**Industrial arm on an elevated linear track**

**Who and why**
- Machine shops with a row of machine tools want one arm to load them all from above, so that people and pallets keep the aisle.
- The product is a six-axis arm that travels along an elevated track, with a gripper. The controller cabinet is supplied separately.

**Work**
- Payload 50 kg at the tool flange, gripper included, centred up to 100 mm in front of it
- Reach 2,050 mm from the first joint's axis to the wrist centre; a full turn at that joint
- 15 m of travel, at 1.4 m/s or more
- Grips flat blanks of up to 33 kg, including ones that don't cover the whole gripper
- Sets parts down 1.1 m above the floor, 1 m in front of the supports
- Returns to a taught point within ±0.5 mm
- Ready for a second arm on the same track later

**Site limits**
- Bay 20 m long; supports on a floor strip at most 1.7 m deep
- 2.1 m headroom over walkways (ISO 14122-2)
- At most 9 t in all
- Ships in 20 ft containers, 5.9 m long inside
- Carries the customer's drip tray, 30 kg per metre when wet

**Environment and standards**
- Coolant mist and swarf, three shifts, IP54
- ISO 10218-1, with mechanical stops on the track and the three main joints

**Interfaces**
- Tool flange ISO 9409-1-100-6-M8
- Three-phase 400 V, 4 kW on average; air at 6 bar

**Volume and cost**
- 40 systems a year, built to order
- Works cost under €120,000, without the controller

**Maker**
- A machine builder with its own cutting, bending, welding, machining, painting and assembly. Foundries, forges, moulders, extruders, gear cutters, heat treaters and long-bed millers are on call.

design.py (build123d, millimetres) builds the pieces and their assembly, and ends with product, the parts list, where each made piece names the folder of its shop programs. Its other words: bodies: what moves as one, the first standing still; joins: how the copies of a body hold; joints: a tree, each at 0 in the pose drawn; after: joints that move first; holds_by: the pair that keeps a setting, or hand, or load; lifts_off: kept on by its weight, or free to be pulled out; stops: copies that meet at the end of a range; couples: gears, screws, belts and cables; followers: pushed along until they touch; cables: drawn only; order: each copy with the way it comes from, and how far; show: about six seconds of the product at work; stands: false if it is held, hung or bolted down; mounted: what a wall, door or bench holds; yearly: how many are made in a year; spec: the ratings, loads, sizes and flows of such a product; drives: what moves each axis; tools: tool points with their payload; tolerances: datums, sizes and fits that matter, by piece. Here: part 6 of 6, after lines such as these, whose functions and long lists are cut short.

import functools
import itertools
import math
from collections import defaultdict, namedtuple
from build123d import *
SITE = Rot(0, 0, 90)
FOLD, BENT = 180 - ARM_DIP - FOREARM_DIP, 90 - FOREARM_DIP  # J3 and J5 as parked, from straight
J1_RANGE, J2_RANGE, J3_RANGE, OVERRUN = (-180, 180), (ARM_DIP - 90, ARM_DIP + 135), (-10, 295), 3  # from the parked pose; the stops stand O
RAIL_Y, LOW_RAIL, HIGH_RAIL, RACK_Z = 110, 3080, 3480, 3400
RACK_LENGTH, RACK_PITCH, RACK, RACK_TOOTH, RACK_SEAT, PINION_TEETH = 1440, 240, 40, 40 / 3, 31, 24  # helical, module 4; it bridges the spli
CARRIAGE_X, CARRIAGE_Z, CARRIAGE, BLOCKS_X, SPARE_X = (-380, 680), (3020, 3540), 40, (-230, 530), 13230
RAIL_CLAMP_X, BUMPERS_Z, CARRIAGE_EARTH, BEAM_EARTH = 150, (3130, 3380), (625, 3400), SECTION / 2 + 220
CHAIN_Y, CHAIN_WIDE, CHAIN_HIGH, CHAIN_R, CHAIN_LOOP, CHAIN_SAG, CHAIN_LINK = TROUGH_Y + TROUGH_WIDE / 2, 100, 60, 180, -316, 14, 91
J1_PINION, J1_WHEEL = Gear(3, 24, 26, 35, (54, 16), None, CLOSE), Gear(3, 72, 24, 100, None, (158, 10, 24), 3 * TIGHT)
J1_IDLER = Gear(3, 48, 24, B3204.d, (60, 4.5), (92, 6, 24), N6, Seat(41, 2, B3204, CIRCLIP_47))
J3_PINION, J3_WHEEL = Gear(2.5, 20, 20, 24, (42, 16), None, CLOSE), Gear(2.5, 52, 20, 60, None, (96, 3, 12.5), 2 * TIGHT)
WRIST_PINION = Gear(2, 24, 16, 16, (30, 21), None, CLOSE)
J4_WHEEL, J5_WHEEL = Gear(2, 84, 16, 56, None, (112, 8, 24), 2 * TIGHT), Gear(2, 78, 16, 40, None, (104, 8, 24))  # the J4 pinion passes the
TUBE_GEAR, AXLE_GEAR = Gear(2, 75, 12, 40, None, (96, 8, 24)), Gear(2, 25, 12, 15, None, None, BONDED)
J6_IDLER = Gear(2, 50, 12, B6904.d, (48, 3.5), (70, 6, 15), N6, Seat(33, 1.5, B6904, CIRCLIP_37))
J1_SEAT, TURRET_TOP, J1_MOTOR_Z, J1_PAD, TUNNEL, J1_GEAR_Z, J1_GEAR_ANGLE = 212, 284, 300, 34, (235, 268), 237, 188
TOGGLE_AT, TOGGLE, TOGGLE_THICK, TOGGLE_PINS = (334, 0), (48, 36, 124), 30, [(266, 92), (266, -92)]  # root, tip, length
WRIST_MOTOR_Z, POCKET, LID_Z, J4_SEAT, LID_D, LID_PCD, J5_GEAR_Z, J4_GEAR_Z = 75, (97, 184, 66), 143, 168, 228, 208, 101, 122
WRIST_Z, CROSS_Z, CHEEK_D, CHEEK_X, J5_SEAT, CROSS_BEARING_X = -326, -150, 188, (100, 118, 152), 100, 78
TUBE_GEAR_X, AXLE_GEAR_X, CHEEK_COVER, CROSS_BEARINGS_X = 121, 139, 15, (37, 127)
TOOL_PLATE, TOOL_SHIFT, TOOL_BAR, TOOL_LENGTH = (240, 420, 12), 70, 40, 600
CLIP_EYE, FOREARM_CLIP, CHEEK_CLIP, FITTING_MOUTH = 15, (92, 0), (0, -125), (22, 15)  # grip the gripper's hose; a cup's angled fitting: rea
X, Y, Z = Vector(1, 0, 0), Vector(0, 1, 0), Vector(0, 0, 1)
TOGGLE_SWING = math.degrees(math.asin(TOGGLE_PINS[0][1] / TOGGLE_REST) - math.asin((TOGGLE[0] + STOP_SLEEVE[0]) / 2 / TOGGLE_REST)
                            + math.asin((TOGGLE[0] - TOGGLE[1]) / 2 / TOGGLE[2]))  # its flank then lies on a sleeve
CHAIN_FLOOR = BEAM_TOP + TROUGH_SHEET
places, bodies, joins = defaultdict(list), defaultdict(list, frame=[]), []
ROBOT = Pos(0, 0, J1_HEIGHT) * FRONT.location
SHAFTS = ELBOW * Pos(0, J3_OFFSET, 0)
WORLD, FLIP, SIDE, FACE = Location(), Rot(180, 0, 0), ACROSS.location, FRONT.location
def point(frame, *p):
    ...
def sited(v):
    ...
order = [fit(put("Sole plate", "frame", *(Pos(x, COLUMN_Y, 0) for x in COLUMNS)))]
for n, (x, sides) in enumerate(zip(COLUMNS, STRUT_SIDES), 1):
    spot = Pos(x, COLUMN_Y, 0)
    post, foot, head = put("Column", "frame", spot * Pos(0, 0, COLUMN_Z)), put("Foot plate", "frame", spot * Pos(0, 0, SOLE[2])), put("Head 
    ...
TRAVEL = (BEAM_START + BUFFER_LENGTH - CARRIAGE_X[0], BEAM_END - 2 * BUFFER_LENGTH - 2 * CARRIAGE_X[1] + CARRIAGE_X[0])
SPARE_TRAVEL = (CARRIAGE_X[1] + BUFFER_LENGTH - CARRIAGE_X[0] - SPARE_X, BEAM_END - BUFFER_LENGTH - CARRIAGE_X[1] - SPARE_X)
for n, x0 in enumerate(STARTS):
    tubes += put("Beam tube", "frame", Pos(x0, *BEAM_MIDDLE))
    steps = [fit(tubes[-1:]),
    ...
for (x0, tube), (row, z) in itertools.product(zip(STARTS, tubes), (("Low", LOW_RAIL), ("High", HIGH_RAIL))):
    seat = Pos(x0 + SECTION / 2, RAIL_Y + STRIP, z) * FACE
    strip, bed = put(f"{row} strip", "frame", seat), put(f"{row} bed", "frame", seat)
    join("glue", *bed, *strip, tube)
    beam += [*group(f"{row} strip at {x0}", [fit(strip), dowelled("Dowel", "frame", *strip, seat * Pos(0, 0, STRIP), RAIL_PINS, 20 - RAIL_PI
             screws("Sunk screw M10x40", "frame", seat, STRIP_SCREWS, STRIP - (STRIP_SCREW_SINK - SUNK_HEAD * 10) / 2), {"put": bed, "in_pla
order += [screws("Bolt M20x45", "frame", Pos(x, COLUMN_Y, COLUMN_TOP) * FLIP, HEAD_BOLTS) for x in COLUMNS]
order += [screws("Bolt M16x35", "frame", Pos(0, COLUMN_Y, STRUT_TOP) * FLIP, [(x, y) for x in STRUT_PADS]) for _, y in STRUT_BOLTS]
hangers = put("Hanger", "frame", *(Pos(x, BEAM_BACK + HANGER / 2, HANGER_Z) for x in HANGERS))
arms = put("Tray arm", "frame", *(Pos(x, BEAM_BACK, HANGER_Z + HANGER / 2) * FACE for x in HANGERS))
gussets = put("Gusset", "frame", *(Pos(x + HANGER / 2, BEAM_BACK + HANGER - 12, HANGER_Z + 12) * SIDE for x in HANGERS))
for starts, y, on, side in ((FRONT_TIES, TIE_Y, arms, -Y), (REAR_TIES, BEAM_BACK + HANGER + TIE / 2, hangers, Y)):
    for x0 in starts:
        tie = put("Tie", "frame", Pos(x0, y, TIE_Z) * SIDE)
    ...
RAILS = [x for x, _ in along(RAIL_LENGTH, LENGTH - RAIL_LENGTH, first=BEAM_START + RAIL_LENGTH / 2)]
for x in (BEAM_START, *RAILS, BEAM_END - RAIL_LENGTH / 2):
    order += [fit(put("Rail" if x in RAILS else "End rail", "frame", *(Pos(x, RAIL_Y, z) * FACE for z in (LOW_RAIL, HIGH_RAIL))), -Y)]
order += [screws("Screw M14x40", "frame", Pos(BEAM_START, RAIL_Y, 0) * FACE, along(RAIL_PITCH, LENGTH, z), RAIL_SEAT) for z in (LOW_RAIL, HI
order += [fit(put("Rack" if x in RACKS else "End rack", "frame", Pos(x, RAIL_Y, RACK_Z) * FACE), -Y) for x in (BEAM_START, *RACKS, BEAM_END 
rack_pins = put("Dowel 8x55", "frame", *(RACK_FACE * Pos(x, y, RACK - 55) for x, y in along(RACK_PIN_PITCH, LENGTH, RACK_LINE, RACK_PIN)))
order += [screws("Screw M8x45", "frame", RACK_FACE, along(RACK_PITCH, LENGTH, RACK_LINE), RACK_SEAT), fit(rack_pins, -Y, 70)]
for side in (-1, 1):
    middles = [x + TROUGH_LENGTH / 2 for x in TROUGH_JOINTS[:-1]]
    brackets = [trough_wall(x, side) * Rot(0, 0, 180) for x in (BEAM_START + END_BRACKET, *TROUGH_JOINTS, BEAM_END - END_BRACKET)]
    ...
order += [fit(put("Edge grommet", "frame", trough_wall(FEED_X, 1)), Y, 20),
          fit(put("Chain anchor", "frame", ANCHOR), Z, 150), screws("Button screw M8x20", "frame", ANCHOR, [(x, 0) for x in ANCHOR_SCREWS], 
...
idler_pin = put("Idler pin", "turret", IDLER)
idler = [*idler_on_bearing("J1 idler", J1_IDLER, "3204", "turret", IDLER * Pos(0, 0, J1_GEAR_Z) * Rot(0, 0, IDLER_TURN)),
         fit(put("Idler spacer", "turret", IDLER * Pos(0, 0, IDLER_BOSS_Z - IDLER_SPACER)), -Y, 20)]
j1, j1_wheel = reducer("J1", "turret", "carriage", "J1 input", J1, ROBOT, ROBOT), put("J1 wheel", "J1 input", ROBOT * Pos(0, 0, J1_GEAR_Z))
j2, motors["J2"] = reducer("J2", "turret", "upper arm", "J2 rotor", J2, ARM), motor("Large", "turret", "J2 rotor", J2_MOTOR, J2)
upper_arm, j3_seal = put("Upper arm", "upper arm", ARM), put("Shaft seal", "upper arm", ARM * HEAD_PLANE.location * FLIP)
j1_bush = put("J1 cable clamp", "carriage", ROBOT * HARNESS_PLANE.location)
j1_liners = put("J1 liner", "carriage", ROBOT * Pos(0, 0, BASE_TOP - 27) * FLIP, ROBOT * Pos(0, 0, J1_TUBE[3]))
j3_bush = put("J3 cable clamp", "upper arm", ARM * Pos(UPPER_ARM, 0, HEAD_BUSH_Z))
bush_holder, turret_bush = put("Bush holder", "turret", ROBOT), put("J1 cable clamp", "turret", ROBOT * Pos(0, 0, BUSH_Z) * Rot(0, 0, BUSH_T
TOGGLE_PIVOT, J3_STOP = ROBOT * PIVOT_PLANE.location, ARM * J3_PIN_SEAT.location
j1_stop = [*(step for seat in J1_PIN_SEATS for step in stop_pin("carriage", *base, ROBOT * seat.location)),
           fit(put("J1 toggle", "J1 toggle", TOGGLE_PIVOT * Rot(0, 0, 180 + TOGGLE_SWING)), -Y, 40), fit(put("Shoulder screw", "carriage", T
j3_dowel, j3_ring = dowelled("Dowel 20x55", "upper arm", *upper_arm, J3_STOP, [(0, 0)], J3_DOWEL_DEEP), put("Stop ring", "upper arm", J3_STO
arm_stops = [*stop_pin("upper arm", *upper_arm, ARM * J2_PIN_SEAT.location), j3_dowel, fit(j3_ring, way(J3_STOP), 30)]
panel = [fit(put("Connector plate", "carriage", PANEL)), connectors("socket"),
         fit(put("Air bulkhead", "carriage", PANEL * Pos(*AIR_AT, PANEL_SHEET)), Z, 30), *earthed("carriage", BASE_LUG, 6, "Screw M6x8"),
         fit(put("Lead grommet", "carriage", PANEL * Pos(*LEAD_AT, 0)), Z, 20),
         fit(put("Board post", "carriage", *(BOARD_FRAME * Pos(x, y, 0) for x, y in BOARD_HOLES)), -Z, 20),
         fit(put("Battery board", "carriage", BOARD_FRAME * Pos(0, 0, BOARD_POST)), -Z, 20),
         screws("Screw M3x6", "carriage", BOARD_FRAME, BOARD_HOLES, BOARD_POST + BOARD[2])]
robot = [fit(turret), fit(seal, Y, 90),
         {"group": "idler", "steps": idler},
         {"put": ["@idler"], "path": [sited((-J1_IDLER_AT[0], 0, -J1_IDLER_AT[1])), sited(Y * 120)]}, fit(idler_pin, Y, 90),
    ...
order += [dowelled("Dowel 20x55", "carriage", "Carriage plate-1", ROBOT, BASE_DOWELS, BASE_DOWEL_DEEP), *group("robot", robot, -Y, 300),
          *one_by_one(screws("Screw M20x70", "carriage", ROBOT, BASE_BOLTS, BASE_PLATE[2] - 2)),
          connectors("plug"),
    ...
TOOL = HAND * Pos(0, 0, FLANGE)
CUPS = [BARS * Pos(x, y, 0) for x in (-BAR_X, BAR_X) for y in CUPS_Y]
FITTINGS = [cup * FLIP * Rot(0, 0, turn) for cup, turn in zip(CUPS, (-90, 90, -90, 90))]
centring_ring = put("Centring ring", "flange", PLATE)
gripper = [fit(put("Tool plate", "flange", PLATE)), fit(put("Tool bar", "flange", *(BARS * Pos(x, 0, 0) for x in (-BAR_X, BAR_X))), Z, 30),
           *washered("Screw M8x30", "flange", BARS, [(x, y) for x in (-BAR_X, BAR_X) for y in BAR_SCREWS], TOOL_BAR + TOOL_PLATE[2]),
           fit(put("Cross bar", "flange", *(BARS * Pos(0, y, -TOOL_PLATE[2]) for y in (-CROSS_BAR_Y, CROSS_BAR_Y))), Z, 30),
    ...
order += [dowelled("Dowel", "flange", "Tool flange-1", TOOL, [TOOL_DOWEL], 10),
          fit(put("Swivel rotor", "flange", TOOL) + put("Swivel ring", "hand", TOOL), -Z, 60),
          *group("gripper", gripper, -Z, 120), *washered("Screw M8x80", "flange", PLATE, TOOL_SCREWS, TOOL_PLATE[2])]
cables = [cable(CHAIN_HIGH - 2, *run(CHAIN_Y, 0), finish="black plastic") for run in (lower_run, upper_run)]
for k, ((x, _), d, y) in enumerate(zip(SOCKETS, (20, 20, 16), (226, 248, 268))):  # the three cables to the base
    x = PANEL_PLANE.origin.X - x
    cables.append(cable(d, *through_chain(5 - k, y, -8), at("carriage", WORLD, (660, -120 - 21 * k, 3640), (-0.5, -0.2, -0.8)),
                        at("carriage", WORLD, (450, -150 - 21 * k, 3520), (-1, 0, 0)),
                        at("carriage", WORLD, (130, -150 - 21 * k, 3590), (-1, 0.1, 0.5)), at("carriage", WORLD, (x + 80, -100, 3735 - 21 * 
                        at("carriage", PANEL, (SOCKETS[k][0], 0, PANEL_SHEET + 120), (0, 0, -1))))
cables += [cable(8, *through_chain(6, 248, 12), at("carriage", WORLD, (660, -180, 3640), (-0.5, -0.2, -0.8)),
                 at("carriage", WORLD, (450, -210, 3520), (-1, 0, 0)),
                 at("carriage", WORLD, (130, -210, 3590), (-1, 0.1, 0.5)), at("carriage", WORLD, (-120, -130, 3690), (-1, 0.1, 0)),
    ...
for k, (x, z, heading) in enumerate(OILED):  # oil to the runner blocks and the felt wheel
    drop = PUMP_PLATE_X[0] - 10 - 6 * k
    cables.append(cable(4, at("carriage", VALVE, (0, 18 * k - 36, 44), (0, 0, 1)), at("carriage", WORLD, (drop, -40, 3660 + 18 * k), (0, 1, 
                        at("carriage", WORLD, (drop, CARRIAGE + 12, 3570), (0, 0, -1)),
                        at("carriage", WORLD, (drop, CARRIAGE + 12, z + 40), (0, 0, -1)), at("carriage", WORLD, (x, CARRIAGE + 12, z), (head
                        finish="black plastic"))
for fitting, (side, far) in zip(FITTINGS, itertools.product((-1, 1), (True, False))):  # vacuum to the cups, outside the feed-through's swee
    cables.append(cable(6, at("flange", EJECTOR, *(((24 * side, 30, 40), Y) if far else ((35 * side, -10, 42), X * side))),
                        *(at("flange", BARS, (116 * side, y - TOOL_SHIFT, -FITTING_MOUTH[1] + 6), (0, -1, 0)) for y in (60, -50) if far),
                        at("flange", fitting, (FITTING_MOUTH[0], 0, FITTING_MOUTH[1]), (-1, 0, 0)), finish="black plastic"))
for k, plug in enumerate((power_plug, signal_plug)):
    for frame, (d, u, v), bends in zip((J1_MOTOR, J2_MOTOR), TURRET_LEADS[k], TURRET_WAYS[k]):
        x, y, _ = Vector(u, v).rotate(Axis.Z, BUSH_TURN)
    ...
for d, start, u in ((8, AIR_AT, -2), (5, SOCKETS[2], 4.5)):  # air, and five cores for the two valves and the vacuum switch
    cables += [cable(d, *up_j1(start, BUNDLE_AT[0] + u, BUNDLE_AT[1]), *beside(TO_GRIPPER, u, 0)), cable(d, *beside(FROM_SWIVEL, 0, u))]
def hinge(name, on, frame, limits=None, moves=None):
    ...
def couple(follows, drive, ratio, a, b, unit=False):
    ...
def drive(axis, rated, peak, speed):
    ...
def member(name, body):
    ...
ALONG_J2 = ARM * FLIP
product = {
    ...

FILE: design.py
    "joints": [
        {"name": "spare", "type": "slide", "on": "frame", "moves": "spare carriage", "at": sited((SPARE_X, RAIL_Y, LOW_RAIL)), "axis": sited(X),
         "range": list(SPARE_TRAVEL),
         "holds_by": ["Rail clamp-1", f"Rail-{2 * sum(x < SPARE_X + RAIL_CLAMP_X for x in RAILS)}"]},
        # The rack runs open, 3.4 m up, and a guard closes the pinion's mesh; the user's cell fence keeps people from them and from the arm.
        # The stroke is 16 m with the spare carriage off the rails, 15 m with it run to the far buffers, and 12 m with it parked where it stands.
        {"name": "track", "type": "slide", "on": "frame", "moves": "carriage", "at": sited((0, RAIL_Y, LOW_RAIL)), "axis": sited(X), "range": list(TRAVEL),
         "after": {"spare": SPARE_TRAVEL[1]}},
        {"name": "chain", "type": "slide", "on": "frame", "moves": "chain", "at": sited((CHAIN_LOOP, CHAIN_Y, CHAIN_FLOOR)), "axis": sited(X),
         "range": [end / 2 for end in TRAVEL], "lifts_off": True},
        hinge("J1", "carriage", ROBOT * Pos(0, 0, J1_SEAT), list(J1_RANGE), "turret"),
        hinge("J1 toggle", "carriage", TOGGLE_PIVOT * Pos(0, 0, TOGGLE_THICK / 2), [-2 * TOGGLE_SWING, 0]),
        hinge("J2", "turret", ALONG_J2, list(J2_RANGE), "upper arm"),
        hinge("J3", "upper arm", J3 * FLIP, list(J3_RANGE), "elbow"),
        hinge("J4", "elbow", J4, [-360, 360], "forearm"),
        hinge("J5", "forearm", ALONG_J5, [BENT - 125, BENT + 125], "hand"),
        hinge("J6", "hand", J6, [-360, 360], "flange"),
        hinge("felt wheel", "carriage", FELT * Pos(0, 0, 48)), hinge("track pinion", "carriage", GEARBOX), hinge("track rotor", "carriage", TRACK_MOTOR),
        hinge("J1 input", "turret", ROBOT * Pos(0, 0, J1_SEAT)), hinge("J1 idler", "turret", IDLER * Pos(0, 0, J1_GEAR_Z)),
               hinge("J1 rotor", "turret", J1_PINION_AT),
        hinge("J2 rotor", "turret", J2_MOTOR), hinge("J3 input", "elbow", J3), hinge("J3 rotor", "elbow", J3_MOTOR),
        hinge("J4 input", "elbow", J4), hinge("J4 rotor", "elbow", J4_MOTOR),
        hinge("J5 input", "forearm", ALONG_J5 * Pos(0, 0, J5_SEAT)), hinge("J5 cross", "forearm", CROSS * Pos(0, 0, CROSS_BEARING_X)),
               hinge("J5 tube", "elbow", SHAFTS * Pos(0, 0, J5_GEAR_Z)), hinge("J5 rotor", "elbow", J5_MOTOR),
        hinge("J6 input", "hand", J6), hinge("J6 axle", "forearm", CHEEK), hinge("J6 cross", "forearm", CROSS * Pos(0, 0, CROSS_BEARING_X)),
               hinge("J6 idler", "forearm", J6_IDLER_AT * Pos(0, 0, AXLE_GEAR_X)), hinge("J6 rotor", "forearm", J6_MOTOR)],
    "stops": [{"joint": "track", "at": TRAVEL[0], "between": ["Carriage plate-1", "Buffer-1"]},
              {"joint": "track", "at": TRAVEL[1], "between": ["Carriage plate-1", "Buffer-5"]},
              {"joint": "spare", "at": SPARE_TRAVEL[0], "between": ["Buffer-5", "Carriage plate-1"]},
              {"joint": "spare", "at": SPARE_TRAVEL[1], "between": ["Carriage plate-2", "Buffer-3"]},
              {"joint": "J1 toggle", "at": -2 * TOGGLE_SWING, "between": ["J1 toggle-1", "Stop sleeve-1"]},
              {"joint": "J1 toggle", "at": 0, "between": ["J1 toggle-1", "Stop sleeve-2"]}],
    "followers": [{"joint": "J1 toggle", "between": ["J1 toggle-1", "Turret-1"], "toward": 1}],  # its weight lays it on the lower pin

    "couples": [
        {"follows": "chain", "drive": "track", "ratio": 0.5, "cable": True},  # the bow rolls along at half the carriage's speed
        {"follows": "felt wheel", "drive": "track", "between": ["Felt wheel-1", "Rack-1"], "friction": True},  # it is turned by its felt teeth
        couple("track pinion", "track", -360 / (PINION_TEETH * RACK_TOOTH), "Track pinion-1", "Rack-1", True),
                couple("track rotor", "track pinion", 10, gearbox[2], gearbox[1], True),
        couple("J1 input", "J1", -50, j1[2], j1[1], True), couple("J1 idler", "J1 input", -J1_WHEEL.teeth / J1_IDLER.teeth, "J1 idler-1", *j1_wheel),
        couple("J1 rotor", "J1 idler", -J1_IDLER.teeth / J1_PINION.teeth, "J1 pinion-1", "J1 idler-1"),
        couple("J2 rotor", "J2", -150, j2[2], j2[1], True),
        couple("J3 input", "J3", 58, j3[2], j3[1], True), couple("J3 rotor", "J3 input", -J3_WHEEL.teeth / J3_PINION.teeth, "J3 pinion-1", *j3_wheel),
        couple("J4 input", "J4", 27, j4[2], j4[1], True),
                couple("J4 rotor", "J4 input", -J4_WHEEL.teeth / WRIST_PINION.teeth, member("Wrist pinion", "J4 rotor"), *j4_wheel),
        couple("J5 input", "J5", 27, j5[2], j5[1], True), couple("J5 cross", "J5 input", -1, member("Tube gear", "J5 cross"), *j5_gear),
        couple("J5 tube", "J5 cross", 1, member("Mitre", "J5 tube"), member("Mitre", "J5 cross"), True),
        couple("J5 rotor", "J5 tube", -J5_WHEEL.teeth / WRIST_PINION.teeth, member("Wrist pinion", "J5 rotor"), "J5 wheel-1"),
        couple("J6 input", "J6", 51, j6[2], j6[1], True), couple("J6 axle", "J6 input", 1, member("Mitre", "J6 axle"), member("Mitre", "J6 input"), True),
        couple("J6 idler", "J6 axle", -AXLE_GEAR.teeth / J6_IDLER.teeth, "J6 idler-1", member("Axle gear", "J6 axle")),
        couple("J6 cross", "J6 idler", -J6_IDLER.teeth / AXLE_GEAR.teeth, member("Axle gear", "J6 cross"), "J6 idler-1"),
        couple("J6 rotor", "J6 cross", 1, member("Mitre", "J6 rotor"), member("Mitre", "J6 cross"), True)],
    # Motor torque x ratio x 0.8 (0.95 on the track), or the reducer's rating if that is less; the peak is the controller's limit.
    "drives": [drive("track", 2230, 6700, 1600), drive("J1", 3600, 7800, 175), drive("J2", 3600, 7800, 175), drive("J3", 1440, 3500, 175),
               drive("J4", 300, 660, 250), {**drive("J5", 280, 660, 250), "with": "J4"}, {**drive("J6", 150, 400, 355), "with": "J4"}],
    "tools": [{"on": "Tool flange-1", "at": point(SITE * TOOL, 0, 0, 0), "payload_kg": 50}],  # gripper and feed-through are 13 kg of it; where its long side faces the forearm, the controller limits J5 to 105 degrees
    # Supply: the controller stands in its own cabinet (3 x 400 V, 32 A), with seven amplifiers, the brake outputs and the two-channel stop circuit,
    # which cuts the amplifiers and lets every brake close. Its cables end at the feed box, and all run on through the chain.
    #   400 V PWM, 40 A peak: the shoulder plug, 12 contacts, to the J1 and J2 motors, 14 mm, 4 x 2.5 mm2, each with a 24 V 1.2 A brake pair
    #   400 V PWM, 20 A peak: the elbow plug, 24 contacts, to the J3 motor, 11 mm, 4 x 1.5 mm2; 10 A peak to J4, J5 and J6, 9 mm, 4 x 0.75 mm2; each with a 24 V 0.7 A brake pair
    #   5 V 2 A and serial data: the signal plug, 24 of its 32 contacts, to the six encoders; 6 V from the battery box, through the battery board's fuse, keeps their counts
    #   24 V 0.4 A: 5 more of its contacts, to the ejector's suction and blow-off valves and from its vacuum switch, which must close before the arm moves off;
    #     6 bar air, 8 mm, through the bulkhead beside the plugs
    #   Earth: from the feed box to the beam, from the junction box to the carriage, from the shoulder plug to the connector plate, and to each motor
    #   400 V PWM, 20 A peak: the track motor and its brake, 12 mm; its encoder, 8 mm
    #   24 V 2 A: the junction box, for the oil pump and the four end switches, which go to the stop circuit; the near slow switch is also the home switch
    "cables": cables,
    "tolerances": {"together": [["Splice flange", "Mating flange"]]},
    "show": [{"move": {"J3": 60, "J5": 60, "J6": 90}, "seconds": 1}, {"move": {"track": 1200, "J2": 25, "J3": 35, "J5": 60}, "seconds": 1.7},
             {"move": {"J1": 150, "J2": 10, "J3": 100, "J4": 90, "J5": 135, "J6": -90}, "seconds": 1.4},
             {"move": {"track": 2900, "J1": 0, "J2": 0, "J3": 60, "J4": 0, "J5": 60, "J6": 90}, "seconds": 2}],
    "stands": False, "mounted": [copy for copy in bodies["frame"] if copy.startswith(("Sole plate", "Brace foot"))],  # levelled, grouted and anchored, M20
    "spec": {"grams": 8_000_000, "volts": 400, "watts": 4000, "ip": 54,  # the arm's 560 kg, and an estimate for track, columns and gripper
             "mates": [["Tool flange-1", "PCD 100"]],
             # The cups' passages carry 0.8 bar of vacuum, not of pressure
             "flows": [{"of": "air", "bar": 0.8, "in": point(SITE * cup, 0, 0, TOOL_BAR + 15), "out": point(SITE * fitting, FITTING_MOUTH[0] - 3, 0, FITTING_MOUTH[1]), "bore": 4}
                       for cup, fitting in zip(CUPS, FITTINGS)]},
}
